**Kick-off: smart serial bus servo for small robot arms**

We supply joints to a large maker of desktop robot arms and grippers. It needs a one-axis servo that drops into its present frames. It reopens our price every year, so bought mechanical parts must be catalogue sizes that we can requote.

**Volume and cost:** 30,000 a year, at a factory cost of 14 euros or less.

**Performance at 7.4 V (supply 5 to 8.4 V)**
- 2.45 N m stalled and 0.61 N m rated, which is 0.62 kg on a 100 mm lever.
- 52 rpm (312 degrees a second) unloaded.
- Grippers stall often, for up to 2 s.
- Endless rotation. The angle within the turn is known at power-up, in steps of 0.1 degree or finer.
- Play at the output of 1 degree or less when new.
- It reports current and temperature.

**Fit**
- The frame pocket is 25 mm wide and 45.5 mm high.
- A fork turns on the output axis, carried on both sides of the servo. Its arms are 37 mm apart inside, each with a 9 mm centre hole and four screws on a 13 mm circle. Whatever couples the fork is supplied loose.
- The output must also take standard 25-tooth horns, 5.9 mm across, held by an M3 screw. Some users fit a horn on one side only.
- Frame screws are 2 mm tapping screws that reach 4.5 mm into the body. They sit 20.5 mm apart, at 8.3 and 29.0 mm below the output axis in front, and at 8.3 and 32.8 mm behind.
- Power and half-duplex serial data come on three-pin 2.5 mm plugs (type 5264), chained from servo to servo.

**Mass:** 60 g or less, with the coupling parts.

**Environment:** indoors, dry, 0 to 40 °C. The arm may sag when power is cut.

Processes and suppliers are open.

## Design

## What the stall and the fork ask

Stall sets the strength: 2.45 N m, often, with every tooth in the path. The fork sets the length: 37 mm between its arms must hold the motor, gears, sensor, board and both couplings. The pocket leaves 25 mm of width.

A small iron-core brushed motor gives 11 mN m stalled and 17,900 rpm. For 52 rpm it needs 17,900 / 52 = 344:1. At 65% efficiency, 345:1 gives 0.011 × 345 × 0.65 = 2.47 N m.

## Getting 345:1 between the fork's arms

| Choice | Taken | Rejected, and why |
|---|---|---|
| Motor position | Beside the output, 24.6 mm below it | In line: output shaft 19.2 + can 20 = 39.2 mm, over 37 before any board |
| Motor type | Brushed, two leads | Brushless: three-phase drive and commutation, against the 14 euro aim |
| Motor shape | Flat can, 20 × 15 × 20 mm | Round 20 mm can: takes 5 mm more height from the board and sockets |
| Reduction | Four spur stages | Three stages of about 7:1: a 10-tooth, module 0.5 pinion needs a 70-tooth wheel, 35 mm across in a 25 mm pocket |
| Rear fork arm | Fixed boss on the case | Through shaft: occupies the axis where the angle sensor sits |
| Case | Glass-filled nylon, about 13 g | Aluminium: twice the density, so about 13 g more |

The stages are 9:42, 9:42 and 10:48 in module 0.3, then 10:33 in module 0.5. The product is 345:1. The three compound gears run on fixed pins. Overlapping wheels lie at least 0.4 mm apart.

## Teeth that take the stall

The output wheel's pitch radius is 8.25 mm, so the last mesh carries 2.45 / 0.00825 = 297 N. With a 6.4 mm face and a form factor of about 0.5, the root stress is 297 / (6.4 × 0.5 × 0.5) = 186 MPa. The wheel and the pinion are case-hardened steel, which their flanks need more than their roots.

The third stage has less room. Its wheel sees 0.82 N m, with the last stage's friction, or 114 N at 7.2 mm radius, on a 2.5 mm face: 114 / (2.5 × 0.3 × 0.5) = 304 MPa. Half-hard brass yields at about 310 MPa, so this pair is hardened 42CrMo4 steel. The pinion has a rim of only 0.48 mm between bore and tooth root. The second stage's roots see only 30 / (1.5 × 0.3 × 0.5) = 133 MPa, the first's less, so both are in brass, with a bronze motor pinion. But the second's flanks see about 1,000 MPa, so its pinion and wheel must become case-hardened steel, in which they would see about 1,420 MPa.

Each of the first three wheels sits on its pinion's own teeth, turned down to a stub. The teeth carry the torque, so a light press is enough.

## Carrying the output

The normal force at the last mesh is 297 / cos 25° = 328 N. It acts 4.75 mm from the rear bearing's centre, in a span of 12.4 mm. The front bearing takes about 125 N and the rear one about 200 N. An MR106 (218 N static) and an MR128 (274 N) hold that.

The shaft is one piece of brass with its spline. The steel wheel is pressed against a collar, onto a hexagon 7.2 mm across and 4 mm long. At stall the hexagon's flats bear at most 2,450 / 24.3 mm³ = 101 MPa, a third of the brass's yield. The spline's weakest section is 5.2 mm across its roots with a 3 mm thread inside: 2,450 / 24.5 mm³ = 100 MPa in shear, against about 180 at yield; the vees' notch effect over many stalls has to be worked out.

At the rear a 6 mm moulded boss carries the idler disc. In front a drive disc presses lightly onto the spline. The faces that take the fork's arms lie 37 mm apart, within the idler's 0.15 mm of end play.

## Steel pins in a nylon case

The gears turn straight on the pins, so the pins are hardened. The third pin's rear end pushes with about 230 N. Straight into nylon that is 230 / (2 × 2.8) = 41 MPa. A 4 mm brass bush, which bears over 2.1 mm between its lead-ins, brings it to 230 / (4 × 2.1) = 27 MPa; creep is to be tested. The pin's front end and the second pin's rear end get bushes too.

Two moulded dowels press into the front cover, so that the seats at both ends of each shaft stay in line.

## Angle, board and wires

A potentiometer has a dead band, which endless rotation would cross. A magnet in the shaft's tail faces a 12-bit chip across 0.6 mm instead: 360 / 4096 = 0.088 degree. The brass shaft leaves the magnet's field alone, but the steel rear bearing, 2 mm around it, draws some off. The steel wheel begins 1.2 mm beyond the magnet, on the side away from the chip; the field at the chip is to be measured.

The board stands behind the gears and carries two bus sockets in parallel, for chaining. A shunt and a thermistor give current and temperature. A stalled motor heats with 3² × 2.5 = 22.5 W, so after 2 s the firmware must cut the current back to the rated 0.75 A, or 0.75² × 2.5 = 1.4 W; the 5 A fuse does not act at a 3 A stall. If the firmware hangs, the controller's watchdog, a hardware timer, resets it. The gate drivers' inputs are pulled down, so the motor then stops until a new command. Two motor leads pass beside a socket to a keyed plug. No wire crosses the joint.

## Pieces, materials and processes

At 30,000 a year moulds pay. If three case moulds cost 15,000 euros each, they add 1.50 euros a unit in the first year and nothing after.

| Pieces | Material | Process | What it asks of the shape |
|---|---|---|---|
| Middle case, two covers, two discs | PA6-GF30 | Injection moulding | Draft, even walls, cored bosses |
| Output shaft | Brass C360 | Turned, spline and hexagon milled | Spline grooves as square vees |
| Output wheel, third pinion | 16MnCr5 | Turned, hobbed, case-hardened; wheel broached | Holes finished before hardening |
| First pinion, wheels 1 and 2 | Brass C360 | Turned, hobbed; wheels broached | Through holes |
| Second pinion, third wheel | 42CrMo4 | Turned, hobbed, hardened; wheel broached | Holes finished before the quench |
| Motor pinion | Phosphor bronze | Turned, hobbed | Teeth from end to end |
| Three bushes | Brass C360 | Turned, knurled, reamed | Lead-ins for pressing |
| Board | FR4 | Etched, drilled, soldered | Notched for the upper case screws |
| Label | PET | Die cut | Flat recess |

Motor, bearings, pins, screws, magnet, sensor chip and connectors are bought.

## Building it without turning over an open gearbox

1. Lower the middle case over the motor and fix it with two screws. Press in the rear bearing, bushes and pins.
2. Turn it over, screw in the board and plug in the motor.
3. Turn it back and set it into the rear cover.
4. Drop in the output shaft, with its wheel pressed on, then gears 1, 3 and 2, with grease.
5. Press on the front cover with its bearing and bush. Drive four 2 × 24 mm screws through to the rear cover.

For service, with the servo out of its frame and the drive disc off, the same four screws free the front cover, and the gears lift out forwards.

## Check against the brief

- **Stall torque 2.45 N m:** to be tested; 2.47 N m by calculation, at an assumed 65% efficiency.
- **Rated 0.61 N m:** a quarter of stall, so the tooth roots hold, at 304 / 4 = 76 MPa or less; heating and flank wear to be tested.
- **52 rpm:** just missed, to be tested; 17,900 / 345 = 51.9 before gear drag. Will the buyer accept that? A lower ratio costs stall torque.
- **Supply 5 to 8.4 V:** to be tested. At 8.4 V the firmware must hold the stall current to 3 A.
- **Frequent stalls:** to be tested, and the main risk. There is no clutch. In copper alloys the last stage's flanks would see about 1,080 MPa, more than brass bears for good, so play would grow with hard use, and the tooth fillets might yield slightly at the first stall. The output wheel and the third pinion are therefore case-hardened steel, for which the resulting 1,500 MPa is about the endurance limit. The third wheel is hardened like its pinion: their load per millimetre is much the same, but their flanks curve 1.55 times as tightly, so they see 1,500 × √1.55 = 1,870 MPa, over the 1,200 or so that hardened 42CrMo4 endures. How many stalls they last has to be worked out, and their faces widened if too few; their wear is to be tested. So is that of the steel pinions on their steel pins. The second stage's brass flanks miss; the first's, at about 650 MPa, are to be tested. How soon stalls may repeat without overheating the motor is open too.
- **Endless rotation, absolute angle, 0.1 degree:** steps met at the shaft, 0.088 degree; the field they rely on is still to be measured.
- **Play of 1 degree:** estimated at 0.5 to 0.7 at the shaft when new; to be tested. A drive disc with 0.02 mm of clearance on the spline could add up to 0.8 if its screw let it slip. 0.7 + 0.8 = 1.5 would miss, so the disc presses onto the spline by 0.01 mm. Moulding scatter is larger, so the socket's limits have to be worked out.
- **Current and temperature reports:** hardware fitted; to be tested.
- **Pocket 25 × 45.5 mm:** met, 24.7 × 45.2.
- **Fork, 37 mm:** width met, as are the 13 mm screw circle and the 9 mm holes, over an 8 mm crown; the discs come loose. The rear arm clears the case by 0.45 mm. The bus leads leave through the rear window, in the arm's sweep, so the fork's travel past them is to be tested. Keeping the arm from nipping them is missed: it takes a clip, which has to be worked out with the buyer's frame, as only 18.45 - 16.3 = 2.15 mm lie between the case's rear rails and the arm. The plastic drive disc's hold at stall is to be tested.
- **25-tooth horns:** they fit, at 5.9 mm and M3. A one-sided horn loaded at 20 mm radius can put about 290 N on the front bearing at stall, over its 218 N, and a shorter horn loads it more, so use on one side at full stall is missed. A 686 (6 × 13 × 3.5 mm, about 440 N static) would bear the 290 N, but it is 1 mm wider and would stand 0.2 mm out of the cover's face. The gears and the cover have to be laid out anew to make room for it. A fork on both discs shares that load.
- **Frame screws, 4.5 mm deep:** places met (20.5, 8.3, 29.0 and 32.8 mm); depth missed at one hole. The upper left front hole lies over the third wheel, is 4 mm deep and takes 3.5 mm of screw. Will the buyer fit a screw 1 mm shorter there? The others are 5 or 5.5 mm deep.
- **Bus plugs, chained:** the plugs fit, but chaining servos that stall together is missed. The contacts are rated at 3 A, so one plug can't feed two stalled servos down the chain, which take 3 + 3 = 6 A. The data sheet must therefore call for a 3 A fuse at the head of each chain, and for separate chains where servos can draw more than 3 A together; one stalled and one at rated load already take 3 + 0.75 = 3.75 A. Will the buyer wire its arms so? The serial data is to be tested.
- **Mass 60 g:** missed. The estimate is about 63 g, to be weighed. The stout slow gears are part of that, and I keep them for the stall. The output wheel is recessed, which saves about 1.6 g; will the buyer take the 3 g that still exceed 60 g?
- **Dry indoor use:** the socket window and lamp notch are open and unsealed. Running from 0 to 40 °C is to be tested.
- **Catalogue sizes:** met for the bearings and the M1.6 and M3 screws. The motor, the magnet, the other small screws, the hardened h6 pins (1.2 × 10, 1.5 × 10 and 2 × 15 mm) and the 2 × 24 mm case screws are to be confirmed with suppliers.
- **14 euros:** not costed; a priced parts list is needed before release. The moulded case, brushed motor and catalogue parts serve it.

## Not yet fit for release

The stronger front bearing, the clip for the bus leads and the second stage's steel gears aren't yet in the model that follows. All three hold up its release.

design.py (build123d, millimetres) builds the pieces and their assembly, and ends with product, the parts list, where each made piece names the folder of its shop programs. Its other words: bodies: what moves as one, the first standing still; joins: how the copies of a body hold; joints: a tree, each at 0 in the pose drawn; couples: gears, screws, belts and cables; cables: drawn only; order: each copy with the way it comes from, and how far; show: about six seconds of the product at work; beside: lies by the product; yearly: how many are made in a year; spec: the ratings, loads, sizes and flows of such a product; drives: what moves each axis; tools: tool points with their payload. Part 1 of 2:

FILE: design.py
"""Dual-shaft serial bus servo, 45.2 x 24.7 x 35, 345:1, 2.45 N m at 7.4 V."""
from functools import cache
from math import acos, asin, atan2, copysign, cos, degrees, dist, pi, radians, sin, tan
from typing import NamedTuple

from build123d import *


# The pieces are built as seen from the spline: X across, Y up, Z along the output axis toward the front.
SERVO = Plane(origin=(0, 0, 0), x_dir=(-1, 0, 0), z_dir=(0, 1, 0)).location

# ---- Case
WIDTH, HEIGHT = 24.7, 45.2
TOP_CHAMFER, TOP_BLEND, BOTTOM_RADIUS = 2.8, 1.5, 2.2
FRONT_SEAM, FRONT_FACE, FRONT_RAIL, FRONT_PANEL = 8, 14.5, 16, 17
REAR_SEAM, REAR_FACE, REAR_RAIL, REAR_HUMP = -5, -14.5, -16.3, -18
SEAM_BREAK = 0.1
DRAFT, MIDDLE_DRAFT, RAIL_SLOPE = 1, 0.6, 22
WALL = 1.1
TONGUE, TONGUE_PLAY = (2.2, 1, 1), 0.05  # four tongues locate the rear cover: length, thickness, height
FRONT_INSET = (FRONT_SEAM - REAR_SEAM) * tan(radians(MIDDLE_DRAFT))
OUTPUT, MOTOR = (0, 35.1), (0, 10.5)
RAIL_END, DISC_CLEARANCE = 29.7, 10.75
TICK_WIDTH, TICK_DEPTH, TICK_FROM, TOP_TICK_FROM = 0.6, 0.15, 8.9, 9.3
SIDE_TICKS, LOWER_TICKS = (0, 180), (225, 270, 315)

MOUNT_X, MOUNT_TOP, MOUNT_FRONT, MOUNT_REAR = 20.5 / 2, 26.8, 6.1, 2.3
PILOT, PILOT_MOUTH, BULGE_FOOT, BULGE_TOP = 1.6, 1.9, 3.6, 3.2
MOUNT_DEPTH, MOUNT_DEPTH_REAR, MOUNT_FLOOR = 5.5, 5, 0.8
MOUNT_DEPTH_SHORT = 4  # the front hole over the third wheel takes 3.5 of screw at most
TOP_SCREWS = [(side * 9.3, 42.3) for side in (1, -1)]
BOTTOM_SCREWS = [(side * MOUNT_X, MOUNT_REAR) for side in (1, -1)]
TOP_MOUNTS = [(side * MOUNT_X, MOUNT_TOP) for side in (1, -1)]
FRONT_MOUNTS = [(side * MOUNT_X, MOUNT_FRONT) for side in (1, -1)]
SCREW_D, SCREW_HEAD, SCREW_HEAD_HEIGHT, COUNTERBORE, COUNTERBORE_DEPTH = 2, 3.2, 1.3, 3.45, 1.4
SCREW_LENGTH, SCREW_HOLE, SCREW_BOSS, PILOT_DEPTH = 24, 2.2, 2.1, 7.5

# Front cover
RING_D, RING_HEIGHT, SHAFT_HOLE = 10.5, 0.3, 6.2
PANEL_FOOT, PANEL_TOP, PANEL_ARC, PANEL_BOTTOM = 15, 13.8, 11.6, (0.9, 1.1)
LABEL_AT, LABEL_RECESS, LABEL_SIZE, LABEL_RADIUS = (0, 12.5), (11, 16, 0.2), (10.6, 15.6, 0.1), 1
MARK_AT, MARK_LENGTH = (-MOUNT_X, 38.7), 1.1

# Rear cover
SHOULDER_D, SHOULDER_HEIGHT, THRUST_RING, THRUST_RING_DEPTH = 9.8, 0.3, 7.9, 0.05
BOSS_D, BOSS_END, BOSS_HOLE, BOSS_MOUTH = 6, -18.5, 2.4, 3
BOSS_HOLE_DEPTH = 6
EAR_X, EAR_ARC = 6.4, 11.1
WINDOW_WIDTH, WINDOW_BOTTOM, WINDOW_TOP, SILL = 20.8, 18.9, 23.8, 0.8
NOTCH_WIDTH, NOTCH_BOTTOM, NOTCH_DEPTH, NOTCH_STEP = 2.4, 40.4, 2.5, (0.8, 0.6)
HUMP_WIDTH, HUMP_BOTTOM, HUMP_TOP, HUMP_LEAN = 18, 5.4, 15.5, 0.15
HUMP_RECESS, DIMPLE_D, DIMPLE_DEPTH, PIP_D = (11.8, 6, 0.12), 2.4, 0.4, 1

# ---- Inside of the case
MOTOR_FACE, DECK, FLOOR, FLOOR_THICKNESS = 5, 6.5, 1.3, 1.5
BULKHEAD = (18.1, 19.3)
RIB, RIB_X, BOSS_CORE, FLOOR_BLEND = 0.9, 3, 1.2, 0.25
BOSS_WALL, GEAR_ROOM, END_PLAY, SEAT_PRESS, BEARING_PRESS = 1.2, 0.2, 0.1, 0.03, 0.04
# Two dowels on the middle case are a light press in the front cover, so that the seats at both ends of each shaft stay in line.
# The moulds' seat pins are corrected from the first conditioned shots, to centres within 0.02. Teeth and pins run in grease.
DOWELS, DOWEL_D, DOWEL_HEIGHT, DOWEL_PAD, DOWEL_BOSS = [(MOUNT_X, 38.6), FRONT_MOUNTS[1]], 2, 2, 2.8, 3.6


# ---- Output bearings
class Bearing(NamedTuple):
    bore: float
    d: float
    width: float

    @property
    def journal(self):
        return self.bore - 0.01  # the shaft slips in by hand

    @property
    def seat(self):
        return self.d - BEARING_PRESS

    @property
    def relief(self):
        return self.d - 1.4  # the case's lip touches the outer ring only


# At stall the mesh puts 125 N on the front bearing (static rating 218 N) and 205 N on the rear one (274 N).
MR106, MR128 = Bearing(6, 10, 2.5), Bearing(8, 12, 2.5)
FRONT_BEARING, REAR_BEARING, BEARING_LIP = 11.2, FLOOR - MR128.width, 0.9

# ---- Motor: flat can, iron core
CAN_D, CAN_FLATS, CAN_LENGTH, CAN_PLAY = 20, 15, 20, 0.1
NOSE_D, NOSE_HEIGHT, TAIL_HEIGHT = 6, 1.2, 1.4
MOTOR_SHAFT, MOTOR_SHAFT_LENGTH = 1.5, 3.6
MOTOR_SCREWS = [(side * 6, 0) for side in (1, -1)]
MOTOR_SCREW_D, MOTOR_SCREW_LENGTH, MOTOR_SCREW_HEAD, MOTOR_TAP_DEPTH = 1.6, 4, 3, 3.5
TAG_RADIUS, TAG_ANGLES, TAG_Z = 10.5, (153, 207), -18.6


# ---- Gear train: 42/9 x 42/9 x 48/10 x 33/10 = 345
class Teeth(NamedTuple):
    count: int
    module: float
    shift: float
    addendum: float = 1
    pressure: float = 20
    backlash: float = 0.015  # how much thinner each tooth is cut

    @property
    def pitch_r(self):
        return self.count * self.module / 2

    @property
    def tip_r(self):
        return self.pitch_r + (self.addendum + self.shift) * self.module

    @property
    def root_r(self):
        return self.pitch_r + (self.shift - 1.25) * self.module


SHIFT, SHORT_TIP, ROOT_BLEND = 0.5, 0.9, 0.4
MOTOR_PINION, WHEEL_1 = Teeth(9, 0.3, SHIFT, SHORT_TIP), Teeth(42, 0.3, -SHIFT)
PINION_1, WHEEL_2 = Teeth(9, 0.3, SHIFT, SHORT_TIP), Teeth(42, 0.3, -SHIFT)
# The two slow stages have stouter teeth, cut closer, and are of hardened steel.
STOUT, CLOSE, THIRD_SHIFT, LAST_SHIFT = 25, 0.01, 0.4, 0.3
PINION_2, WHEEL_3 = Teeth(10, 0.3, THIRD_SHIFT, SHORT_TIP, STOUT, CLOSE), Teeth(48, 0.3, -THIRD_SHIFT, 1, STOUT, CLOSE)
PINION_3, OUTPUT_WHEEL = Teeth(10, 0.5, LAST_SHIFT, SHORT_TIP, STOUT, CLOSE), Teeth(33, 0.5, -LAST_SHIFT, SHORT_TIP, STOUT, CLOSE)
# Where each piece begins and ends along its axis; wheels that overlap lie 0.4 apart, which leaves 0.2 at the ends of their play
MOTOR_PINION_Z = (6.6, MOTOR_FACE + MOTOR_SHAFT_LENGTH)  # pressed flush: the ram stops on the shaft's end
WHEEL_1_Z, PINION_1_Z = (6.9, 7.9), (6.9, 13)
WHEEL_2_Z, PINION_2_Z = (11.3, 12.8), (8.4, 12.8)
WHEEL_3_Z, PINION_3_Z = (8.4, 10.9), (1.5, 10.9)
OUTPUT_WHEEL_Z = (1.6, 8)
WHEELS, WHEEL_Z = (WHEEL_1, WHEEL_2, WHEEL_3), (WHEEL_1_Z, WHEEL_2_Z, WHEEL_3_Z)
PINIONS, PINION_Z = (PINION_1, PINION_2, PINION_3), (PINION_1_Z, PINION_2_Z, PINION_3_Z)
# The pinions' teeth are turned down where the wheel sits. These stubs carry the torque, so a light press does, and closes the bore by 0.005 at most.
STUB_D, STUB_PILOT = (2.9, 3.2, 5.4), (2.3, 2.5, 4.1)
PRESS, PLASTIC_PRESS, EDGE, LEAD_IN = 0.01, 0.02, 0.1, 0.15
MOTOR_PRESS = 0.02  # the motor's pinion drives by its grip alone: reamed H7, on an h6 shaft
# Each pin is pressed in at its rear end, and slips into the front cover. With these plays the output has 0.5 to 0.7 degrees of backlash.
PIN_D, PIN_LENGTH, PIN_PLAY, PIN_SLIP = (1.2, 1.5, 2), (10, 10, 15), (0.03, 0.03, 0.02), 0.01
PIN_FOOT = (MOTOR_FACE, MOTOR_FACE, -1.5)
PIN_FLOOR = 0.8  # the first two pins stand on the motor's face, the third on a floor of the middle case
# Knurled brass bushes spread the pins' loads into the nylon, at 30 MPa or less at stall, and are the gears' thrust faces.
BUSH_D, BUSH_FLANGE, BUSH_LEAD, BUSH_Z = 4, 5, 0.3, (PIN_FOOT[2], FLOOR - 0.2, PINION_3_Z[0] - END_PLAY)  # third pin, rear: with a sunk flange
COVER_BUSH_D, COVER_BUSH_Z = 3, (PINION_3_Z[1] + END_PLAY, PIN_FOOT[2] + PIN_LENGTH[2] + END_PLAY)  # third pin, front
DECK_BUSH_D, DECK_BUSH_NECK, DECK_BUSH_Z = 3.6, 2.1, (MOTOR_FACE, DECK, PINION_2_Z[0] - END_PLAY)  # second pin: the neck passes the first wheel
MOTOR_PINION_BORE, BUSH_BORE, COVER_BUSH_BORE, DECK_BUSH_BORE = MOTOR_SHAFT - MOTOR_PRESS, PIN_D[2] - PRESS, PIN_D[2] + PIN_SLIP, PIN_D[1] - PRESS
GEAR_1_ANGLE, GEAR_3_ANGLE = 59, -106


def polar(start, radius, angle):
    return start[0] + radius * cos(radians(angle)), start[1] + radius * sin(radians(angle))


def heading(start, end):
    return degrees(atan2(end[1] - start[1], end[0] - start[0]))


def centres(pinion, wheel):
    return pinion.pitch_r + wheel.pitch_r


def meeting(a, to_a, b, to_b):
    """The point at those distances from a and b, left of the line from a to b."""
    span = dist(a, b)
    return polar(a, to_a, heading(a, b) + degrees(acos((to_a**2 + span**2 - to_b**2) / (2 * to_a * span))))


GEAR_1 = polar(MOTOR, centres(MOTOR_PINION, WHEEL_1), GEAR_1_ANGLE)
GEAR_3 = polar(OUTPUT, centres(PINION_3, OUTPUT_WHEEL), GEAR_3_ANGLE)
GEAR_2 = meeting(GEAR_1, centres(PINION_1, WHEEL_2), GEAR_3, centres(PINION_2, WHEEL_3))
GEAR_AT = (GEAR_1, GEAR_2, GEAR_3)

# ---- Output shaft. Standard 25T servo spline, 5.9 across, tapped M3.
SPLINE_TEETH, SPLINE_ROOT, SPLINE_CUTTER = 25, 5.2, 3
SPLINE_D, SPLINE_Z, SPLINE_LEAD, HORN_SCREW, HORN_MOUTH = 5.9, (14.9, 18), 0.25, 3, 3.8
HORN_THREAD, HORN_DRILL_DEPTH = 6, 8
HUB_D, COLLAR_D, SHAFT_TAIL, TAIL_LEAD, JOURNAL_END, SHAFT_FLOAT = 6.4, 8.8, REAR_BEARING, 0.3, 13.9, 0.1
# The steel output wheel is pressed onto a hexagon, against the collar. Its front is recessed, which leaves a rim of 1.3 under the teeth.
SEAT_FLATS, SEAT_D, WHEEL_RECESS_D, WHEEL_RECESS = 7.2, 8, 12.3, 2.4
SEAT_LENGTH = OUTPUT_WHEEL_Z[1] - OUTPUT_WHEEL_Z[0] - WHEEL_RECESS
MAGNET_D, MAGNET_HEIGHT, MAGNET_SEAT, GLUE_GAP = 4, 2, 1.6, 0.05

# ---- Control board
BOARD_THICKNESS, BOARD_WIDTH, BOARD_BOTTOM, BOARD_TOP = 1.2, 21.6, 18.4, 42.7
BOARD_CORNER = (6.9, 39.9)
BOARD_FRONT, BOARD_STOP = REAR_SEAM + BOARD_THICKNESS, (BOARD_WIDTH / 2 - 0.35, 28.5)
BOARD_SCREWS = [(side * 8.2, 36.3) for side in (1, -1)]
BOARD_SCREW_D, BOARD_SCREW_LENGTH, BOARD_HOLE, BOARD_PILOT, BOARD_PILOT_DEPTH = 1.7, 5, 1.9, 1.35, 4.3
LEAD_D, SOCKET_HOLE = 0.75, 0.85
SENSOR_BODY, SENSOR_SPAN, SENSOR_PITCH = (3.9, 4.9, 1.6), 6, 1.27  # SOIC-8

# Bus sockets: Molex 5267-03A, three pins at 2.5, for the 5264 plug
SOCKET_SIZE, SOCKET_PITCH, SOCKET_PIN_Y, SOCKET_BELOW = (9.9, 4.9, 5.9), 2.5, 21.9, 3.1
SOCKET_WALL, SOCKET_FLOOR, SOCKET_PIN_D, SOCKET_PIN = 0.7, 2, 0.7, (-3, 5.4)
SOCKETS = [(side * SOCKET_SIZE[0] / 2, SOCKET_PIN_Y) for side in (1, -1)]
SOCKET_PINS = [(x + k * SOCKET_PITCH, y) for x, y in SOCKETS for k in (1, 0, -1)]

# Motor plug: Molex Pico-EZmate, two poles at 1.2, pushed in from above; its leads leave sideways
MOTOR_SOCKET_AT, MOTOR_SOCKET_SIZE, MOTOR_SOCKET_MOUTH, MOTOR_SOCKET_WALL = (-5, 26.4), (4.5, 4.2, 1.4), 2.5, 0.4
PLUG_PITCH, PLUG_Z, PLUG_PLAY, PLUG_PIN = 1.2, (0.25, 1.55), 0.05, 0.5
PLUG_PINS = [(0, side * PLUG_PITCH / 2) for side in (-1, 1)]

# ---- Idler disc, drive disc and their screws, which come loose with the servo
DISC_D, DISC_HEIGHT, DISC_HUB, DISC_HUB_HEIGHT, DISC_BORE = 19.7, 3.1, 7.7, 0.6, 6.1
DISC_CIRCLE, DISC_HOLE, DISC_SINK, DISC_SMALL_HOLE, DISC_DIMPLE = 13, 1.7, 2.7, 1.4, (1.3, 0.2, 22.5)
DISC_RECESS, DISC_RECESS_DEPTH = 8, 0.1
DISC_AT, DISC_TURN = (25, 20), 27
# The drive disc has the idler's rim and holes, a socket for the 25T spline and a crown under its M3 screw
DRIVE_HUB_HEIGHT, DRIVE_SOCKET_DEPTH, DRIVE_CROWN, DRIVE_SCREW_HOLE, SPLINE_PRESS = 0.4, 3, 0.7, 3.2, 0.01
DRIVE_SCREW_LENGTH, DRIVE_SCREW_HEAD = 6, (5.6, 2.4)
DRIVE_DISC_AT, DRIVE_SCREW_AT = (19, 39.5), (33, 36)
IDLER_SCREW_D, IDLER_SCREW_LENGTH, IDLER_WASHER, IDLER_WASHER_HEIGHT, IDLER_POINT = 3, 5, 6.8, 0.5, 1.2
IDLER_SCREW_AT = (18, 6)

UP = (Align.CENTER, Align.CENTER, Align.MIN)
DOWN = (Align.CENTER, Align.CENTER, Align.MAX)


# ---------------------------------------------------------------- Shared sketches and features
def level(z):
    return Plane.XY.offset(z)


def slope(height, angle):
    return abs(height) * tan(radians(angle))


def outline(z, inset=0, below=None):
    """The case's outline at level z, set in by inset, and cut off at the height below."""
    x, top, corner = WIDTH / 2 - inset, HEIGHT - inset, TOP_CHAMFER - inset * (1 - tan(pi / 8))
    with BuildSketch(level(z)) as sketch:
        Polygon((-x, inset), (x, inset), (x, top - corner), (x - corner, top), (corner - x, top), (-x, top - corner), align=None)
        fillet(sketch.vertices().filter_by_position(Axis.Y, HEIGHT / 2, HEIGHT), TOP_BLEND - inset)
        fillet(sketch.vertices().filter_by_position(Axis.Y, 0, HEIGHT / 2), BOTTOM_RADIUS - inset)
        if below:
            with Locations((0, below)):
                Rectangle(2 * WIDTH, HEIGHT, align=(Align.CENTER, Align.MIN), mode=Mode.SUBTRACT)
    return sketch.sketch


def mirrored(z, half):
    """A shape that is symmetric about X = 0, from its right half as (x, y, corner radius), going up."""
    corners = [*half, *[(-x, y, r) for x, y, r in reversed(half)]]
    with BuildSketch(level(z)) as sketch:
        Polygon(*[corner[:2] for corner in corners], align=None)
        for x, y, r in corners:
            if r:
                fillet(sketch.vertices().sort_by_distance((x, y, 0))[0], r)
    return sketch.sketch


def drafted(sketch, to, angle, parting=None):
    """The sketch extruded to a level, narrowing by the draft angle away from the parting level."""
    start = sketch.face().center().Z
    parting = start if parting is None else parting
    with BuildPart() as prism:
        extrude(sketch, to - start, dir=(0, 0, 1))
        walls = prism.faces() - prism.faces().filter_by(Plane.XY)
        draft(walls, Plane((0, 0, parting), z_dir=(0, 0, to - parting)), angle)
    return prism.part


def room(half, start, to, parting, angle=DRAFT, last=False):
    """Hollows one step of a shell; the last step's floor is blended into its walls."""
    with BuildPart(mode=Mode.PRIVATE) as core:
        add(drafted(mirrored(start, half), to, angle, parting))
        if last:
            fillet(core.faces().sort_by(Axis.Z)[-1 if to > start else 0].edges(), FLOOR_BLEND)
    add(core.part, mode=Mode.SUBTRACT)


def foot(inset, top=MOUNT_REAR + SCREW_BOSS, pad=False, reach=SCREW_BOSS):
    """The lower corners of a room, round the block of the lower case screw and the pad that carries a tongue."""
    x, floor = MOUNT_X - reach, inset + WALL
    long, thick = TONGUE[0] + 0.3, TONGUE[1] + 0.1
    start = [(x - long, floor, 0.3), (x - long, floor + thick, 0.5), (x, floor + thick, 0.3)] if pad else [(x, floor, 0.4)]
    return start + [(x, top, 1.5), (WIDTH / 2 - inset - WALL, top, 0.5)]


def head(inset, pad=False):
    """The upper corners of a room, likewise."""
    (x, y), roof = (v - SCREW_BOSS for v in TOP_SCREWS[0]), HEIGHT - inset - WALL
    long, thick = TONGUE[0] + 0.3, TONGUE[1] + 0.1
    end = [(x, roof - thick, 0.3), (x - long, roof - thick, 0.5), (x - long, roof, 0.3)] if pad else [(x, roof, 0.4)]
    return [(WIDTH / 2 - inset - WALL, y, 0.5), (x, y, 2)] + end


def block(wall_x, at, reach, radius):
    """The corners of a room round a boss or rib that stands out from its side wall."""
    (x, y), blend = at, min(radius, 0.4)
    return [(wall_x, y - reach, blend), (x - reach, y - reach, radius), (x - reach, y + reach, radius), (wall_x, y + reach, blend)]


def tongues():
    """Tongues on the middle case that fit into the four inner corners of the rear cover."""
    long, thick, high = TONGUE
    corners = ((MOUNT_X, WALL + TONGUE_PLAY + thick / 2), (TOP_SCREWS[0][0], HEIGHT - WALL - TONGUE_PLAY - thick / 2))
    with BuildPart() as pegs:
        with BuildSketch(level(REAR_SEAM)):
            with Locations(*[(side * (x - SCREW_BOSS - TONGUE_PLAY - long / 2), y) for x, y in corners for side in (1, -1)]):
                RectangleRounded(long, thick, 0.4)
        extrude(amount=-high)
        chamfer(pegs.edges().group_by(Axis.Z)[0], LEAD_IN)
    return pegs.part


def dowel_pad(at, width, root):
    """A pad round a dowel, from the front seam to its root; it runs along the side wall into the nearest screw's block."""
    with BuildSketch(level(FRONT_SEAM)) as pad:
        with Locations((at[0], at[1] + copysign(DOWEL_D / 2, at[1] - HEIGHT / 2))):
            RectangleRounded(width, width + DOWEL_D, DOWEL_D / 2)
    return drafted(pad.sketch, root, -DRAFT)


def plate(z, width, bottom, top):
    with BuildSketch(level(z)) as sketch:
        with Locations((0, (bottom + top) / 2)):
            Rectangle(width, top - bottom)
    return sketch.sketch


def rounds(places, z0, z1, d0, d1=None, mode=Mode.ADD):
    """A round boss or hole at each place, from level z0 to z1; with d1 it tapers."""
    with Locations(*[(*place, min(z0, z1)) for place in places]):
        if d1 is None:
            Cylinder(d0 / 2, abs(z1 - z0), align=UP, mode=mode)
        else:
            low, high = (d0, d1) if z0 < z1 else (d1, d0)
            Cone(low / 2, high / 2, abs(z1 - z0), align=UP, mode=mode)


def post(places, root, tip, d):
    """A moulded boss, d across at its tip, with draft."""
    rounds(places, tip, root, d, d + 2 * slope(tip - root, DRAFT))


def hole(places, mouth, bottom, d, lead=None):
    """A straight hole; lead is the diameter of the chamfer at its mouth."""
    rounds(places, mouth, bottom, d, mode=Mode.SUBTRACT)
    if lead:
        rounds(places, mouth, mouth + (lead - d) / 2 * (1 if bottom > mouth else -1), lead, d, Mode.SUBTRACT)


def ticks(z, angles):
    """Index marks for the disc: out to the case's sides and top, and down to the edge of the disc's room."""
    with BuildSketch(level(z)) as sketch:
        for angle in angles:
            start = TOP_TICK_FROM if angle == 90 else TICK_FROM
            end = DISC_CLEARANCE - 0.1 if angle in LOWER_TICKS else WIDTH / 2 + 1
            with Locations(polar(OUTPUT, (start + end) / 2, angle)):
                RectangleRounded(end - start, TICK_WIDTH, TICK_WIDTH / 3, rotation=angle)
    return sketch.sketch


# ---------------------------------------------------------------- Case
@cache
def front_skin():
    """The front cover from outside, before it is hollowed."""
    face_inset = FRONT_INSET + slope(FRONT_FACE - FRONT_SEAM, DRAFT)
    with BuildPart() as rails:
        add(drafted(outline(FRONT_FACE, face_inset, RAIL_END), FRONT_RAIL, RAIL_SLOPE))
        rounds(TOP_MOUNTS + FRONT_MOUNTS, FRONT_FACE, FRONT_RAIL, BULGE_FOOT, BULGE_TOP)
        loft([plate(FRONT_RAIL, PANEL_FOOT, PANEL_BOTTOM[0], MOUNT_TOP + 1), plate(FRONT_PANEL, PANEL_TOP, PANEL_BOTTOM[1], MOUNT_TOP + 1)], ruled=True)
        rounds([OUTPUT], FRONT_FACE, FRONT_PANEL, 2 * DISC_CLEARANCE, 2 * PANEL_ARC, Mode.SUBTRACT)
        # open pockets for the heads of the lower case screws
        with BuildSketch(level(FRONT_FACE)):
            with Locations(*[(x + x / MOUNT_X * SCREW_BOSS, y - SCREW_BOSS) for x, y in BOTTOM_SCREWS]):
                RectangleRounded(4 * SCREW_BOSS - 0.2, 4 * SCREW_BOSS - 0.2, SCREW_BOSS - 0.1)
        extrude(amount=FRONT_PANEL - FRONT_FACE, mode=Mode.SUBTRACT)
    with BuildPart() as skin:
        add(drafted(outline(FRONT_SEAM, FRONT_INSET), FRONT_FACE, DRAFT))
        extrude(ticks(FRONT_FACE, (*SIDE_TICKS, 90, *LOWER_TICKS)), -TICK_DEPTH, mode=Mode.SUBTRACT)
        with Locations((*MARK_AT, FRONT_FACE)):
            Box(MARK_LENGTH, TICK_WIDTH, TICK_DEPTH, align=DOWN, mode=Mode.SUBTRACT)
        add(rails.part)
        rounds([OUTPUT], FRONT_FACE, FRONT_FACE + RING_HEIGHT, RING_D, RING_D - 0.3)
        with BuildSketch(level(FRONT_PANEL)):
            with Locations(LABEL_AT):
                RectangleRounded(*LABEL_RECESS[:2], 0.4)
        extrude(amount=-LABEL_RECESS[2], mode=Mode.SUBTRACT)
        hole(TOP_MOUNTS[1:], FRONT_RAIL, FRONT_RAIL - MOUNT_DEPTH_SHORT, PILOT, PILOT_MOUTH)
        hole(TOP_MOUNTS[:1] + FRONT_MOUNTS, FRONT_RAIL, FRONT_RAIL - MOUNT_DEPTH, PILOT, PILOT_MOUTH)
        hole(TOP_SCREWS, FRONT_FACE, FRONT_FACE - COUNTERBORE_DEPTH, COUNTERBORE)
        hole([OUTPUT], FRONT_FACE + RING_HEIGHT, FRONT_BEARING + MR106.width, SHAFT_HOLE)
    return skin.part


def make_front_cover():
    side, ceiling, under_rails = WIDTH / 2 - FRONT_INSET - WALL, FRONT_FACE - WALL, FRONT_RAIL - WALL
    lower, arc_end = foot(FRONT_INSET, MOUNT_FRONT + SCREW_BOSS), OUTPUT[1] - PANEL_ARC - WALL
    mount_end, bearing_end = FRONT_RAIL - MOUNT_DEPTH - MOUNT_FLOOR, FRONT_BEARING + MR106.width
    with BuildPart() as cover:
        add(front_skin())
        # gear room, in four steps that follow the outside; the third keeps a wall's thickness from the screw heads' pockets
        room(lower + head(FRONT_INSET), FRONT_SEAM, FRONT_BEARING, FRONT_SEAM)
        room(lower + block(side, TOP_MOUNTS[0], SCREW_BOSS, 1.5) + head(FRONT_INSET), FRONT_BEARING, ceiling, FRONT_SEAM)
        room(foot(FRONT_INSET, MOUNT_FRONT + SCREW_BOSS, reach=SCREW_BOSS + WALL) + [(side, arc_end + 0.6, 1)], ceiling, under_rails, FRONT_SEAM)
        room([(PANEL_TOP / 2 - 0.5, 2, 1), (PANEL_TOP / 2 - 0.5, arc_end, 1)], under_rails, FRONT_PANEL - LABEL_RECESS[2] - WALL, FRONT_SEAM, last=True)
        with BuildPart(mode=Mode.PRIVATE) as bosses:
            # the third pin's boss, ribbed to both side walls and to the bearing's boss, and cut back for the second wheel
            post([GEAR_3], under_rails, FRONT_BEARING, COVER_BUSH_D + 2 * BOSS_WALL)
            rounds([GEAR_2], FRONT_BEARING, under_rails, 2 * (WHEEL_2.tip_r + GEAR_ROOM), 2 * (WHEEL_2.tip_r + GEAR_ROOM) - 0.1, Mode.SUBTRACT)
            with Locations((0, GEAR_3[1] + RIB, ceiling)):
                Box(2 * (MOUNT_X - PILOT), RIB, ceiling - FRONT_BEARING - END_PLAY, align=DOWN)
            with Locations(Location((*polar(OUTPUT, MR106.d / 2 + 2.5, GEAR_3_ANGLE), ceiling), (0, 0, GEAR_3_ANGLE))):
                Box(4, WALL, ceiling - FRONT_BEARING - END_PLAY, align=DOWN)
            # bosses of the bearing, the upper dowel and the deeper upper mounting hole
            post([OUTPUT], ceiling, FRONT_BEARING, MR106.d + 2 * BOSS_WALL)
            add(dowel_pad(DOWELS[0], DOWEL_BOSS, ceiling))
            post(TOP_MOUNTS[:1], FRONT_BEARING, mount_end, DOWEL_BOSS)
            add(front_skin(), mode=Mode.INTERSECT)
        add(bosses.part)
        # seats of the first two pins, each with a nose that bears on its gear inside the teeth
        for at, d, pin_foot, long, teeth, (_, top) in zip(GEAR_AT[:2], PIN_D, PIN_FOOT, PIN_LENGTH, PINIONS, PINION_Z):
            post([at], FRONT_PANEL - WALL, top + END_PLAY + GEAR_ROOM, d + 2 * BOSS_WALL)
            rounds([at], top + END_PLAY, top + END_PLAY + GEAR_ROOM, 2 * teeth.root_r, d + 2 * BOSS_WALL)
            hole([at], top + END_PLAY, pin_foot + long + 2 * END_PLAY, d + PIN_SLIP, d + 2 * LEAD_IN)
        hole([GEAR_3], FRONT_BEARING, COVER_BUSH_Z[1], COVER_BUSH_D - SEAT_PRESS, COVER_BUSH_D + 2 * EDGE)
        hole([OUTPUT], FRONT_BEARING, bearing_end, MR106.seat, MR106.d + 0.6)
        hole([OUTPUT], FRONT_BEARING, bearing_end + 0.2, MR106.relief)
        # the dowels' holes run on to the ceiling and to the mounting hole above, so that their bosses are cored
        for at, end in zip(DOWELS, (ceiling, FRONT_RAIL - MOUNT_DEPTH)):
            hole([at], FRONT_SEAM, end, DOWEL_D - SEAT_PRESS, DOWEL_D + 2 * LEAD_IN)
        hole(FRONT_MOUNTS[:1], FRONT_SEAM, mount_end, DOWEL_D)  # cores the block under the other lower mounting hole
        rounds(TOP_SCREWS + BOTTOM_SCREWS, FRONT_FACE, FRONT_SEAM, SCREW_HOLE, SCREW_HOLE + 2 * slope(FRONT_FACE - FRONT_SEAM, MIDDLE_DRAFT), Mode.SUBTRACT)
    return cover.part


@cache
def middle_skin():
    """The middle case with its gear side finished, before the motor and board rooms are hollowed."""
    side, dowel_end = WIDTH / 2 - FRONT_INSET - WALL, FRONT_SEAM + DOWEL_HEIGHT
    with BuildPart() as skin:
        add(drafted(outline(REAR_SEAM), FRONT_SEAM, MIDDLE_DRAFT))
        chamfer(skin.faces().sort_by(Axis.Z)[-1].edges(), SEAM_BREAK)
        # gear deck over the motor, and the deeper floor under the output wheel
        room(foot(FRONT_INSET) + head(FRONT_INSET), FRONT_SEAM, DECK, FRONT_SEAM)
        room([(side, BULKHEAD[1], 1)] + head(FRONT_INSET), DECK, FLOOR, FRONT_SEAM, last=True)
        # dowels for the front cover
        for at, root in zip(DOWELS, (FLOOR, DECK)):
            add(dowel_pad(at, DOWEL_PAD, root))
        rounds(DOWELS, FRONT_SEAM, dowel_end, DOWEL_D)
        chamfer(skin.edges().group_by(Axis.Z)[-1], 0.3)
        # the first gear's thrust face, and the seats of its pin, the bushes and the rear bearing
        post([GEAR_1], DECK, PINION_1_Z[0] - END_PLAY, 2 * PINION_1.tip_r)
        hole([GEAR_1], PINION_1_Z[0] - END_PLAY, MOTOR_FACE, PIN_D[0] - PRESS, PIN_D[0] + 2 * LEAD_IN)
        hole([GEAR_2], DECK, MOTOR_FACE, DECK_BUSH_D - SEAT_PRESS, DECK_BUSH_D + 2 * EDGE)
        hole([GEAR_3], FLOOR, BUSH_Z[1], BUSH_FLANGE + 0.2)
        hole([GEAR_3], BUSH_Z[1], BUSH_Z[0], BUSH_D - SEAT_PRESS, BUSH_D + 2 * LEAD_IN)
        hole([OUTPUT], FLOOR, REAR_BEARING, MR128.seat, MR128.d + 0.6)
        hole([OUTPUT], FLOOR, REAR_BEARING - BEARING_LIP, MR128.relief)
        hole([(MOTOR[0] + x, MOTOR[1] + y) for x, y in MOTOR_SCREWS], DECK, MOTOR_FACE, MOTOR_SCREW_D + 0.2, MOTOR_SCREW_HEAD + 0.2)
        rounds(TOP_SCREWS + BOTTOM_SCREWS, REAR_SEAM, FRONT_SEAM, SCREW_HOLE, SCREW_HOLE + 2 * slope(FRONT_SEAM - REAR_SEAM, MIDDLE_DRAFT), Mode.SUBTRACT)
    return skin.part


def make_middle_case():
    side, under_floor = WIDTH / 2 - WALL, FLOOR - FLOOR_THICKNESS
    guide = CAN_PLAY + slope(MOTOR_FACE - REAR_SEAM, MIDDLE_DRAFT)
    rib_top = MOTOR[1] - CAN_FLATS / 2 - guide
    bottom_rib = [(RIB_X - RIB / 2, WALL, 0), (RIB_X - RIB / 2, rib_top, 0.3), (RIB_X + RIB / 2, rib_top, 0.3), (RIB_X + RIB / 2, WALL, 0)]
    side_rib = block(side, (CAN_D / 2 + guide + RIB / 2, MOTOR[1]), RIB / 2, 0.3)
    with BuildPart() as case:
        add(middle_skin())
        add(tongues())
        # room for the board, whose ledges are the bulkhead and two screw bosses
        room(foot(0, pad=True) + head(0, pad=True), REAR_SEAM, BOARD_FRONT, REAR_SEAM, MIDDLE_DRAFT)
        room([(side, BULKHEAD[1], 0.5)] + block(side, BOARD_SCREWS[0], BOARD_SCREW_D, 1.5) + head(0, pad=True), BOARD_FRONT, under_floor, REAR_SEAM, MIDDLE_DRAFT, last=True)
        # motor pocket with four guide ribs
        room(bottom_rib + foot(0, pad=True) + side_rib + [(side, MOTOR[1] + CAN_FLATS / 2 + guide, 0.5)], BOARD_FRONT, MOTOR_FACE, REAR_SEAM, MIDDLE_DRAFT)
        hole([MOTOR], MOTOR_FACE, DECK, NOSE_D + 0.04, NOSE_D + 0.6)
        # bosses of the rear bearing and of the pin bush, and a web between them as high as the bearing's boss
        with BuildPart(mode=Mode.PRIVATE) as bosses:
            post([OUTPUT], under_floor, REAR_BEARING - BEARING_LIP, MR128.d + 2 * BOSS_WALL)
            post([GEAR_3], under_floor, BUSH_Z[0] - PIN_FLOOR, BUSH_D + 2 * BOSS_WALL + 0.4)
            # the floor that keeps the third pin off the board is cut back for the sockets' pins
            with Locations((GEAR_3[0], GEAR_3[1] - PIN_D[2] / 2, BUSH_Z[0])):
                Box(2 * BUSH_D, BUSH_D, PIN_FLOOR, align=(Align.CENTER, Align.MAX, Align.MAX), mode=Mode.SUBTRACT)
            with Locations(Location((*polar(OUTPUT, MR128.d / 2 + BOSS_WALL, GEAR_3_ANGLE), under_floor), (0, 0, GEAR_3_ANGLE))):
                Box(2 * BOSS_WALL, BUSH_D, under_floor - REAR_BEARING + BEARING_LIP, align=DOWN)
            add(middle_skin(), mode=Mode.INTERSECT)
        add(bosses.part)
        hole(BOARD_SCREWS, BOARD_FRONT, BOARD_FRONT + BOARD_PILOT_DEPTH, BOARD_PILOT, BOARD_SCREW_D)
        # the screw bosses and the upper dowel's pad are cored out, against sink marks
        cores = [(way * (side - BOSS_CORE / 2 - 0.2), BOARD_SCREWS[0][1]) for way in (1, -1)]
        rounds(cores, BOARD_FRONT, under_floor, BOSS_CORE + 2 * slope(under_floor - BOARD_FRONT, MIDDLE_DRAFT), BOSS_CORE, Mode.SUBTRACT)
        rounds([(MOUNT_X, DOWELS[0][1] + DOWEL_D / 4)], under_floor, DECK, BOSS_CORE + 2 * slope(DECK - under_floor, DRAFT), BOSS_CORE, Mode.SUBTRACT)
    return case.part


@cache
def rear_skin():
    """The rear cover from outside, before it is hollowed."""
    face_inset = slope(REAR_FACE - REAR_SEAM, DRAFT)
    with BuildPart() as rails:
        add(drafted(outline(REAR_FACE, face_inset, RAIL_END), REAR_RAIL, RAIL_SLOPE))
        rounds(TOP_MOUNTS + BOTTOM_SCREWS, REAR_FACE, REAR_RAIL, BULGE_FOOT, BULGE_TOP)
        rounds([OUTPUT], REAR_FACE, REAR_RAIL, 2 * DISC_CLEARANCE, 2 * EAR_ARC, Mode.SUBTRACT)
        extrude(plate(REAR_FACE, 2 * EAR_X, WINDOW_BOTTOM, RAIL_END), REAR_RAIL - REAR_FACE, mode=Mode.SUBTRACT)
    with BuildPart() as skin:
        add(drafted(outline(REAR_SEAM), REAR_FACE, DRAFT))
        extrude(ticks(REAR_FACE, SIDE_TICKS + LOWER_TICKS), TICK_DEPTH / 2, mode=Mode.SUBTRACT)
        add(rails.part)
        # hump over the motor's tail
        loft([plate(REAR_RAIL, HUMP_WIDTH, HUMP_BOTTOM, WINDOW_BOTTOM), plate(REAR_HUMP, HUMP_WIDTH - 2 * HUMP_LEAN, HUMP_BOTTOM + HUMP_LEAN, HUMP_TOP)], ruled=True)
        with BuildSketch(level(REAR_HUMP)):
            with Locations(MOTOR):
                RectangleRounded(*HUMP_RECESS[:2], 0.4)
        extrude(amount=HUMP_RECESS[2], mode=Mode.SUBTRACT)
        rounds([MOTOR], REAR_HUMP, REAR_HUMP + DIMPLE_DEPTH, DIMPLE_D, DIMPLE_D - 0.4, Mode.SUBTRACT)
        rounds([MOTOR], REAR_HUMP + DIMPLE_DEPTH, REAR_HUMP + HUMP_RECESS[2], PIP_D, PIP_D - 0.3)
        # idler boss
        rounds([OUTPUT], REAR_FACE, REAR_FACE - SHOULDER_HEIGHT, SHOULDER_D, SHOULDER_D - 0.2)
        hole([OUTPUT], REAR_FACE - SHOULDER_HEIGHT, REAR_FACE - SHOULDER_HEIGHT + THRUST_RING_DEPTH, THRUST_RING)
        rounds([OUTPUT], REAR_FACE, BOSS_END, BOSS_D, BOSS_D - 2 * slope(BOSS_END - REAR_FACE, MIDDLE_DRAFT))
        chamfer(skin.faces().sort_by(Axis.Z)[0].edges(), EDGE)
        hole([OUTPUT], BOSS_END, BOSS_END + BOSS_HOLE_DEPTH, BOSS_HOLE, BOSS_MOUTH)
        hole(TOP_MOUNTS + BOTTOM_SCREWS, REAR_RAIL, REAR_RAIL + MOUNT_DEPTH_REAR, PILOT, PILOT_MOUTH)
        # socket window and lamp notch
        extrude(plate(REAR_RAIL, WINDOW_WIDTH, WINDOW_BOTTOM, WINDOW_TOP), REAR_FACE + WALL - REAR_RAIL, mode=Mode.SUBTRACT)
        extrude(plate(REAR_FACE, NOTCH_WIDTH, NOTCH_BOTTOM, HEIGHT + 1), NOTCH_STEP[1], mode=Mode.SUBTRACT)
        extrude(plate(REAR_FACE, NOTCH_WIDTH, NOTCH_BOTTOM + NOTCH_STEP[0], HEIGHT + 1), NOTCH_DEPTH, mode=Mode.SUBTRACT)
    return skin.part


def make_rear_cover():
    ceiling, shelf = REAR_FACE + WALL, REAR_RAIL + MOUNT_DEPTH_REAR + 1
    side, cheek, sill = WIDTH / 2 - WALL, WINDOW_WIDTH / 2 + 0.2, WINDOW_BOTTOM - SILL + 0.1
    tail, hump = MOTOR_FACE - CAN_LENGTH - 0.2, HUMP_WIDTH / 2 - WALL + 0.2
    cheeks = [(side, sill - 1, 0), (cheek, sill - 1, 0)] + block(cheek, TOP_MOUNTS[0], SCREW_BOSS, 1.5)[:3] + block(side, TOP_MOUNTS[0], SCREW_BOSS, 1.5)[3:]
    with BuildPart() as cover:
        add(rear_skin())
        # room for the board's parts and the motor's tail, in steps that follow the outside
        # two ribs stand over the board's edges above the sockets, and take the pull of a plug
        room(foot(0) + head(0), REAR_SEAM, REAR_SEAM - END_PLAY, REAR_SEAM)
        room(foot(0) + block(side, BOARD_STOP, RIB / 2, 0.3) + head(0), REAR_SEAM - END_PLAY, shelf, REAR_SEAM)
        room(foot(0) + cheeks + head(0), shelf, ceiling, REAR_SEAM)
        room(foot(0) + cheeks[:2] + [(cheek, sill + 0.1, 0.4)], ceiling, tail, REAR_SEAM)
        room([(hump, HUMP_BOTTOM + WALL - 0.2, 0.7), (hump, HUMP_TOP, 0.7)], tail, REAR_HUMP + WALL + 0.1, REAR_SEAM, last=True)
        # the idler screw's hole ends in a low boss inside
        post([OUTPUT], ceiling, BOSS_END + BOSS_HOLE_DEPTH + 1, BOSS_HOLE + 2)
        hole([OUTPUT], ceiling, BOSS_END + BOSS_HOLE_DEPTH, BOSS_HOLE)
        hole(TOP_SCREWS, REAR_SEAM, REAR_SEAM - PILOT_DEPTH, PILOT, SCREW_HOLE)
        hole(BOTTOM_SCREWS, REAR_SEAM, REAR_RAIL + MOUNT_DEPTH_REAR, PILOT, SCREW_HOLE)
    return cover.part


def make_label():
    with BuildPart() as label:
        with BuildSketch():
            RectangleRounded(*LABEL_SIZE[:2], LABEL_RADIUS)
        extrude(amount=LABEL_SIZE[2])
    return label.part


# ---------------------------------------------------------------- Gears
def half_tooth(teeth, radius):
    """Half the angle that an involute tooth spans at that radius; under the base circle its flank is radial."""
    pressure = radians(teeth.pressure)
    roll = acos(min(teeth.pitch_r * cos(pressure) / radius, 1))
    thickness = teeth.module * (pi / 2 + 2 * teeth.shift * tan(pressure)) - teeth.backlash
    return degrees(thickness / (2 * teeth.pitch_r) + tan(pressure) - pressure - tan(roll) + roll)


def toothed(teeth, z, tip_r=None, root_r=None):
    """The outline of a spur gear at level z, with a tooth on +X. The flanks curve into the roots, as the hob leaves them."""
    tip, root, pitch = tip_r or teeth.tip_r, root_r or teeth.root_r, 360 / teeth.count
    start = max(root + ROOT_BLEND * teeth.module, teeth.pitch_r * cos(radians(teeth.pressure)))
    flank = (start, 0.6 * start + 0.4 * tip, tip)

    def at(radius, side):
        return polar((0, 0), radius, side * half_tooth(teeth, radius))

    heel = half_tooth(teeth, start) + degrees(0.7 * ROOT_BLEND * teeth.module / root)
    with BuildLine() as tooth:
        for side in (-1, 1):
            TangentArc(at(start, side), polar((0, 0), root, side * heel), tangent=-Vector(at(start, side)))
            ThreePointArc(*[at(radius, side) for radius in flank])
        ThreePointArc(at(tip, -1), at(tip, 0), at(tip, 1))
        ThreePointArc(*[polar((0, 0), root, angle) for angle in (heel, pitch / 2, pitch - heel)])
    with BuildSketch(level(z)) as sketch:
        make_face([edge.rotate(Axis.Z, k * pitch) for k in range(teeth.count) for edge in tooth.edges()])
    return sketch.sketch


def turned(*profile):
    """A lathe blank from (diameter, z) corners, revolved about Z."""
    with BuildPart() as blank:
        with BuildSketch(Plane.XZ):
            Polygon(*[(d / 2, z) for d, z in profile], align=None)
        revolve(axis=Axis.Z)
    return blank.part


def length(span):
    return span[1] - span[0]


def stub_length(stage):
    """How much of a pinion is turned down for its wheel, which is pressed on flush."""
    return length(WHEEL_Z[stage])


def pinion(teeth, long, bore, stub_d=None, stub=0):
    """A pinion hobbed from end to end; at its top the teeth are turned down to a stub that takes the wheel."""
    with BuildPart() as gear:
        extrude(toothed(teeth, 0), long)
        if stub:
            with BuildSketch(level(long)):
                Circle(teeth.tip_r + 1)
                Circle(stub_d / 2, mode=Mode.SUBTRACT)
            extrude(amount=-stub, mode=Mode.SUBTRACT)
        hole([(0, 0)], long, 0, bore, bore + 2 * LEAD_IN)
    return gear.part


def stub_pinion(stage):
    return pinion(PINIONS[stage], length(PINION_Z[stage]), PIN_D[stage] + PIN_PLAY[stage], STUB_D[stage], stub_length(stage))


def stub_hole(stage):
    """The broached hole of a wheel: clear of the roots of the stub teeth, and tight on their tips."""
    return toothed(PINIONS[stage], 0, (STUB_D[stage] - PRESS) / 2, STUB_PILOT[stage] / 2)


def wheel(stage):
    with BuildPart() as gear:
        extrude(toothed(WHEELS[stage], 0), length(WHEEL_Z[stage]))
        extrude(stub_hole(stage), length(WHEEL_Z[stage]), mode=Mode.SUBTRACT)
    return gear.part


def make_motor_pinion():
    return pinion(MOTOR_PINION, length(MOTOR_PINION_Z), MOTOR_PINION_BORE)


def make_first_pinion():
    return stub_pinion(0)


def make_second_pinion():
    return stub_pinion(1)


def make_third_pinion():
    return stub_pinion(2)


def make_first_wheel():
    return wheel(0)


def make_second_wheel():
    return wheel(1)


def make_third_wheel():
    return wheel(2)


def output_seat(z, press=0):
    """The hexagon under the output wheel, with turned corners; the wheel's hole is tight on its flats and corners."""
    with BuildSketch(level(z)) as sketch:
        Polygon(*[polar((0, 0), (SEAT_FLATS - press) / 2 / cos(radians(30)), 60 * k) for k in range(6)], align=None)
        Circle((SEAT_D - press) / 2, mode=Mode.INTERSECT)
    return sketch.sketch


def make_output_wheel():
    long = length(OUTPUT_WHEEL_Z)
    with BuildPart() as gear:
        extrude(toothed(OUTPUT_WHEEL, 0), long)
        hole([(0, 0)], long, SEAT_LENGTH, WHEEL_RECESS_D)
        extrude(output_seat(0, PRESS), long, mode=Mode.SUBTRACT)
    return gear.part


def make_output_shaft():
    shoulder, (spline_foot, tip), (wheel_back, _) = FRONT_BEARING - SHAFT_FLOAT, SPLINE_Z, OUTPUT_WHEEL_Z
    front, rear = MR106.journal, MR128.journal
    with BuildPart() as shaft:
        add(turned((0, SHAFT_TAIL), (rear - 2 * TAIL_LEAD, SHAFT_TAIL), (rear, SHAFT_TAIL + TAIL_LEAD), (rear, FLOOR), (COLLAR_D, FLOOR), (COLLAR_D, wheel_back), (HUB_D, wheel_back), (HUB_D, shoulder),
                   (front, shoulder), (front, JOURNAL_END - 0.2), (SPLINE_D, JOURNAL_END), (SPLINE_D, tip - SPLINE_LEAD), (SPLINE_D - 2 * SPLINE_LEAD, tip), (0, tip)))
        extrude(output_seat(wheel_back), SEAT_LENGTH)
        # the spline's grooves are square vees that the corner of an end mill leaves, as no hob is this fine
        with BuildPart(mode=Mode.PRIVATE) as groove:
            with BuildSketch(Plane((SPLINE_ROOT / 2, 0, tip), x_dir=(0, 0, 1), z_dir=(1, 1, 0))):
                with Locations((0, SPLINE_CUTTER / 2)):
                    SlotCenterToCenter(2 * (tip - spline_foot), SPLINE_CUTTER)
            extrude(amount=1)
        for k in range(SPLINE_TEETH):
            add(groove.part.rotate(Axis.Z, k * 360 / SPLINE_TEETH), mode=Mode.SUBTRACT)
        hole([(0, 0)], tip, tip - HORN_DRILL_DEPTH, HORN_SCREW - 0.5)
        hole([(0, 0)], tip, tip - HORN_THREAD, HORN_SCREW, HORN_MOUTH)
        hole([(0, 0)], SHAFT_TAIL, SHAFT_TAIL + MAGNET_SEAT, MAGNET_D + GLUE_GAP)
    return shaft.part


def bush(bore, *outside):
    """A bush from the (diameter, z) corners of its outside, going up."""
    (_, start), (_, end) = outside[0], outside[-1]
    return turned((bore, start), *outside, (bore, end))


def make_pin_bush():
    start, flange, end = BUSH_Z
    with BuildPart() as sleeve:
        add(bush(BUSH_BORE, (BUSH_D - 2 * BUSH_LEAD, start), (BUSH_D, start + BUSH_LEAD), (BUSH_D, flange), (BUSH_FLANGE, flange), (BUSH_FLANGE, end)))
        hole([(0, 0)], end, start, BUSH_BORE, BUSH_BORE + 2 * LEAD_IN)
    return sleeve.part

def make_cover_bush():
    start, end = COVER_BUSH_Z
    with BuildPart() as sleeve:
        add(bush(COVER_BUSH_BORE, (COVER_BUSH_D, start), (COVER_BUSH_D, end - EDGE), (COVER_BUSH_D - 2 * EDGE, end)))
        hole([(0, 0)], start, end, COVER_BUSH_BORE, COVER_BUSH_BORE + 2 * LEAD_IN)
    return sleeve.part


def make_deck_bush():
    start, shoulder, end = DECK_BUSH_Z
    return bush(DECK_BUSH_BORE, (DECK_BUSH_D - 2 * EDGE, start), (DECK_BUSH_D, start + EDGE), (DECK_BUSH_D, shoulder), (DECK_BUSH_NECK, shoulder), (DECK_BUSH_NECK, end))


# ---------------------------------------------------------------- Board and discs
def board_corners():
    """The right half of the board's outline, with a notch for the screw block."""
    x = BOARD_WIDTH / 2
    return [(x, BOARD_BOTTOM, 0.5), (x, BOARD_CORNER[1], 0.5), (*BOARD_CORNER, 2), (BOARD_CORNER[0], BOARD_TOP, 0.5)]


def make_control_board():
    with BuildPart() as board:
        extrude(mirrored(0, board_corners()), BOARD_THICKNESS)
        hole(BOARD_SCREWS, 0, BOARD_THICKNESS, BOARD_HOLE)
        hole(SOCKET_PINS, 0, BOARD_THICKNESS, SOCKET_HOLE)
    return board.part


def disc(hub_height):
    """What the two discs share; the hub, which faces the servo, is on top."""
    dimple_d, dimple_depth, dimple_angle = DISC_DIMPLE
    with BuildPart() as blank:
        Cone(DISC_D / 2, DISC_D / 2 - slope(DISC_HEIGHT, 3), DISC_HEIGHT, align=UP)
        fillet(blank.edges().sort_by(Axis.Z)[-1], 0.3)
        rounds([(0, 0)], DISC_HEIGHT, DISC_HEIGHT + hub_height, DISC_HUB, DISC_HUB - 0.1)
        fillet(blank.edges().sort_by(Axis.Z)[-1], 0.2)
        hole([polar((0, 0), DISC_CIRCLE / 2, 90 * k) for k in range(4)], DISC_HEIGHT, 0, DISC_HOLE, DISC_SINK)
        hole([polar((0, 0), DISC_CIRCLE / 2, 90 * k + 45) for k in range(4)], DISC_HEIGHT, 0, DISC_SMALL_HOLE)
        rounds([polar((0, 0), DISC_CIRCLE / 2, dimple_angle)], DISC_HEIGHT, DISC_HEIGHT - dimple_depth, dimple_d, dimple_d - 2 * dimple_depth, Mode.SUBTRACT)
    return blank.part


def make_idler_disc():
    with BuildPart() as idler:
        add(disc(DISC_HUB_HEIGHT))
        hole([(0, 0)], DISC_HEIGHT + DISC_HUB_HEIGHT, 0, DISC_BORE)
        hole([(0, 0)], 0, DISC_RECESS_DEPTH, DISC_RECESS)
    return idler.part


def make_drive_disc():
    mouth, pitch = DISC_HEIGHT + DRIVE_HUB_HEIGHT, 360 / SPLINE_TEETH
    # the socket's flanks lie on those of the spline; its teeth stop short of the spline's roots
    land, crest = SPLINE_ROOT / 2 + EDGE, SPLINE_D / 2 - SPLINE_PRESS

    def flank(radius):
        return 45 - degrees(asin((SPLINE_ROOT / 2 - SPLINE_PRESS) / radius * sin(radians(45))))

    tooth = [(crest, -flank(crest)), (land, -flank(land)), (land, flank(land)), (crest, flank(crest))]
    with BuildPart() as drive:
        add(disc(DRIVE_HUB_HEIGHT))
        rounds([(0, 0)], 0, -DRIVE_CROWN, DISC_RECESS, DISC_RECESS - 0.4)
        with BuildSketch(level(mouth)):
            Polygon(*[polar((0, 0), radius, k * pitch + angle) for k in range(SPLINE_TEETH) for radius, angle in tooth], align=None)
        extrude(amount=-DRIVE_SOCKET_DEPTH, mode=Mode.SUBTRACT)
        rounds([(0, 0)], mouth, mouth - 0.5, SPLINE_D + 0.2, SPLINE_ROOT - 0.1, Mode.SUBTRACT)
        hole([(0, 0)], mouth, -DRIVE_CROWN, DRIVE_SCREW_HOLE)
    return drive.part


# ---------------------------------------------------------------- Bought parts
def make_motor():
    with BuildPart() as motor:
        with BuildSketch():
            Circle(CAN_D / 2)
            Rectangle(CAN_D + 1, CAN_FLATS, mode=Mode.INTERSECT)
        extrude(amount=-CAN_LENGTH)
        fillet(motor.edges().filter_by(Axis.Z), 1)
        chamfer(motor.faces().sort_by(Axis.Z)[-1].edges(), 0.4)
        rounds([(0, 0)], 0, NOSE_HEIGHT, NOSE_D)
        rounds([(0, 0)], -CAN_LENGTH, -CAN_LENGTH - TAIL_HEIGHT, NOSE_D)
        with Locations(*[Location((*polar((0, 0), TAG_RADIUS - 0.3, angle), TAG_Z), (0, 0, angle)) for angle in TAG_ANGLES]):
            Box(2, 1.4, 0.3, align=DOWN)  # solder tags
        hole([(0, 0)], NOSE_HEIGHT, -CAN_LENGTH, MOTOR_SHAFT + 0.04)
        hole([(0, 0)], -MOTOR_TAP_DEPTH - 0.5, 1.5 - CAN_LENGTH, 12.4)
        hole(MOTOR_SCREWS, 0, -MOTOR_TAP_DEPTH, MOTOR_SCREW_D)
    return motor.part


def make_motor_rotor():
    with BuildPart() as rotor:
        rounds([(0, 0)], 0.1 - CAN_LENGTH, MOTOR_SHAFT_LENGTH, MOTOR_SHAFT)
        chamfer(rotor.edges().filter_by(GeomType.CIRCLE), 0.15)
        rounds([(0, 0)], -MOTOR_TAP_DEPTH - 0.6, 1.6 - CAN_LENGTH, 3.6)  # commutator and spacer
        with BuildSketch(level(-MOTOR_TAP_DEPTH - 1.5)):  # three-pole armature
            Circle(6)
            with PolarLocations(5, 3):
                Rectangle(4, 1.4, mode=Mode.SUBTRACT)
        extrude(amount=-10)
    return rotor.part


def outer_ring(bearing):
    with BuildPart() as ring:
        Cylinder(bearing.d / 2, bearing.width, align=UP)
        chamfer(ring.edges().filter_by(GeomType.CIRCLE), EDGE)
        hole([(0, 0)], 0, bearing.width, bearing.bore + 1.16)
        hole([(0, 0)], 0, 0.2, bearing.d - 1.1)
        hole([(0, 0)], bearing.width, bearing.width - 0.2, bearing.d - 1.1)
    return ring.part


def inner_ring(bearing):
    with BuildPart() as ring:
        Cylinder((bearing.bore + 1.1) / 2, bearing.width, align=UP)
        hole([(0, 0)], 0, bearing.width, bearing.bore)
        chamfer(ring.edges().filter_by(GeomType.CIRCLE).sort_by(SortBy.RADIUS)[:2], EDGE)
    return ring.part


def rod(d, length):
    with BuildPart() as pin:
        Cylinder(d / 2, length, align=UP)
        chamfer(pin.edges().filter_by(GeomType.CIRCLE), 0.15)
    return pin.part


def cross_recess(top, across, depth):
    for turn in (0, 90):
        with BuildSketch(Plane.XZ.rotated((0, 0, turn))) as slot:
            Polygon((-across / 2, top), (-across / 6, top - depth), (across / 6, top - depth), (across / 2, top), align=None)
        extrude(slot.sketch, across / 8, both=True, mode=Mode.SUBTRACT)
    rounds([(0, 0)], top, top - depth, 0.6 * across, 0.2 * across, Mode.SUBTRACT)


def pan_screw(d, length, head_d, head_height):
    with BuildPart() as screw:
        Cylinder(head_d / 2, head_height, align=UP)
        fillet(screw.edges().sort_by(Axis.Z)[-1], 0.55 * head_height)
        Cylinder(d / 2, length, align=DOWN)
        chamfer(screw.edges().sort_by(Axis.Z)[0], 0.15 * d)
        cross_recess(head_height, 0.7 * head_d, 0.75 * head_height)
    return screw.part


def make_motor_screw():
    with BuildPart() as screw:
        sink = (MOTOR_SCREW_HEAD - MOTOR_SCREW_D) / 2
        add(turned((0, 0), (MOTOR_SCREW_HEAD, 0), (MOTOR_SCREW_D, -sink), (MOTOR_SCREW_D, 0.2 - MOTOR_SCREW_LENGTH), (MOTOR_SCREW_D - 0.4, -MOTOR_SCREW_LENGTH), (0, -MOTOR_SCREW_LENGTH)))
        cross_recess(0, 1.6, 0.7)
    return screw.part


def make_idler_screw():
    with BuildPart() as screw:
        Cylinder(4.8 / 2, 1.9, align=UP)
        fillet(screw.edges().sort_by(Axis.Z)[-1], 1)
        add(turned((0, IDLER_WASHER_HEIGHT), (IDLER_WASHER, IDLER_WASHER_HEIGHT), (IDLER_WASHER, 0), (IDLER_SCREW_D, 0),
                   (IDLER_SCREW_D, IDLER_POINT - IDLER_SCREW_LENGTH), (1, -IDLER_SCREW_LENGTH), (0, -IDLER_SCREW_LENGTH)))
        cross_recess(1.9, 3, 1.3)
    return screw.part
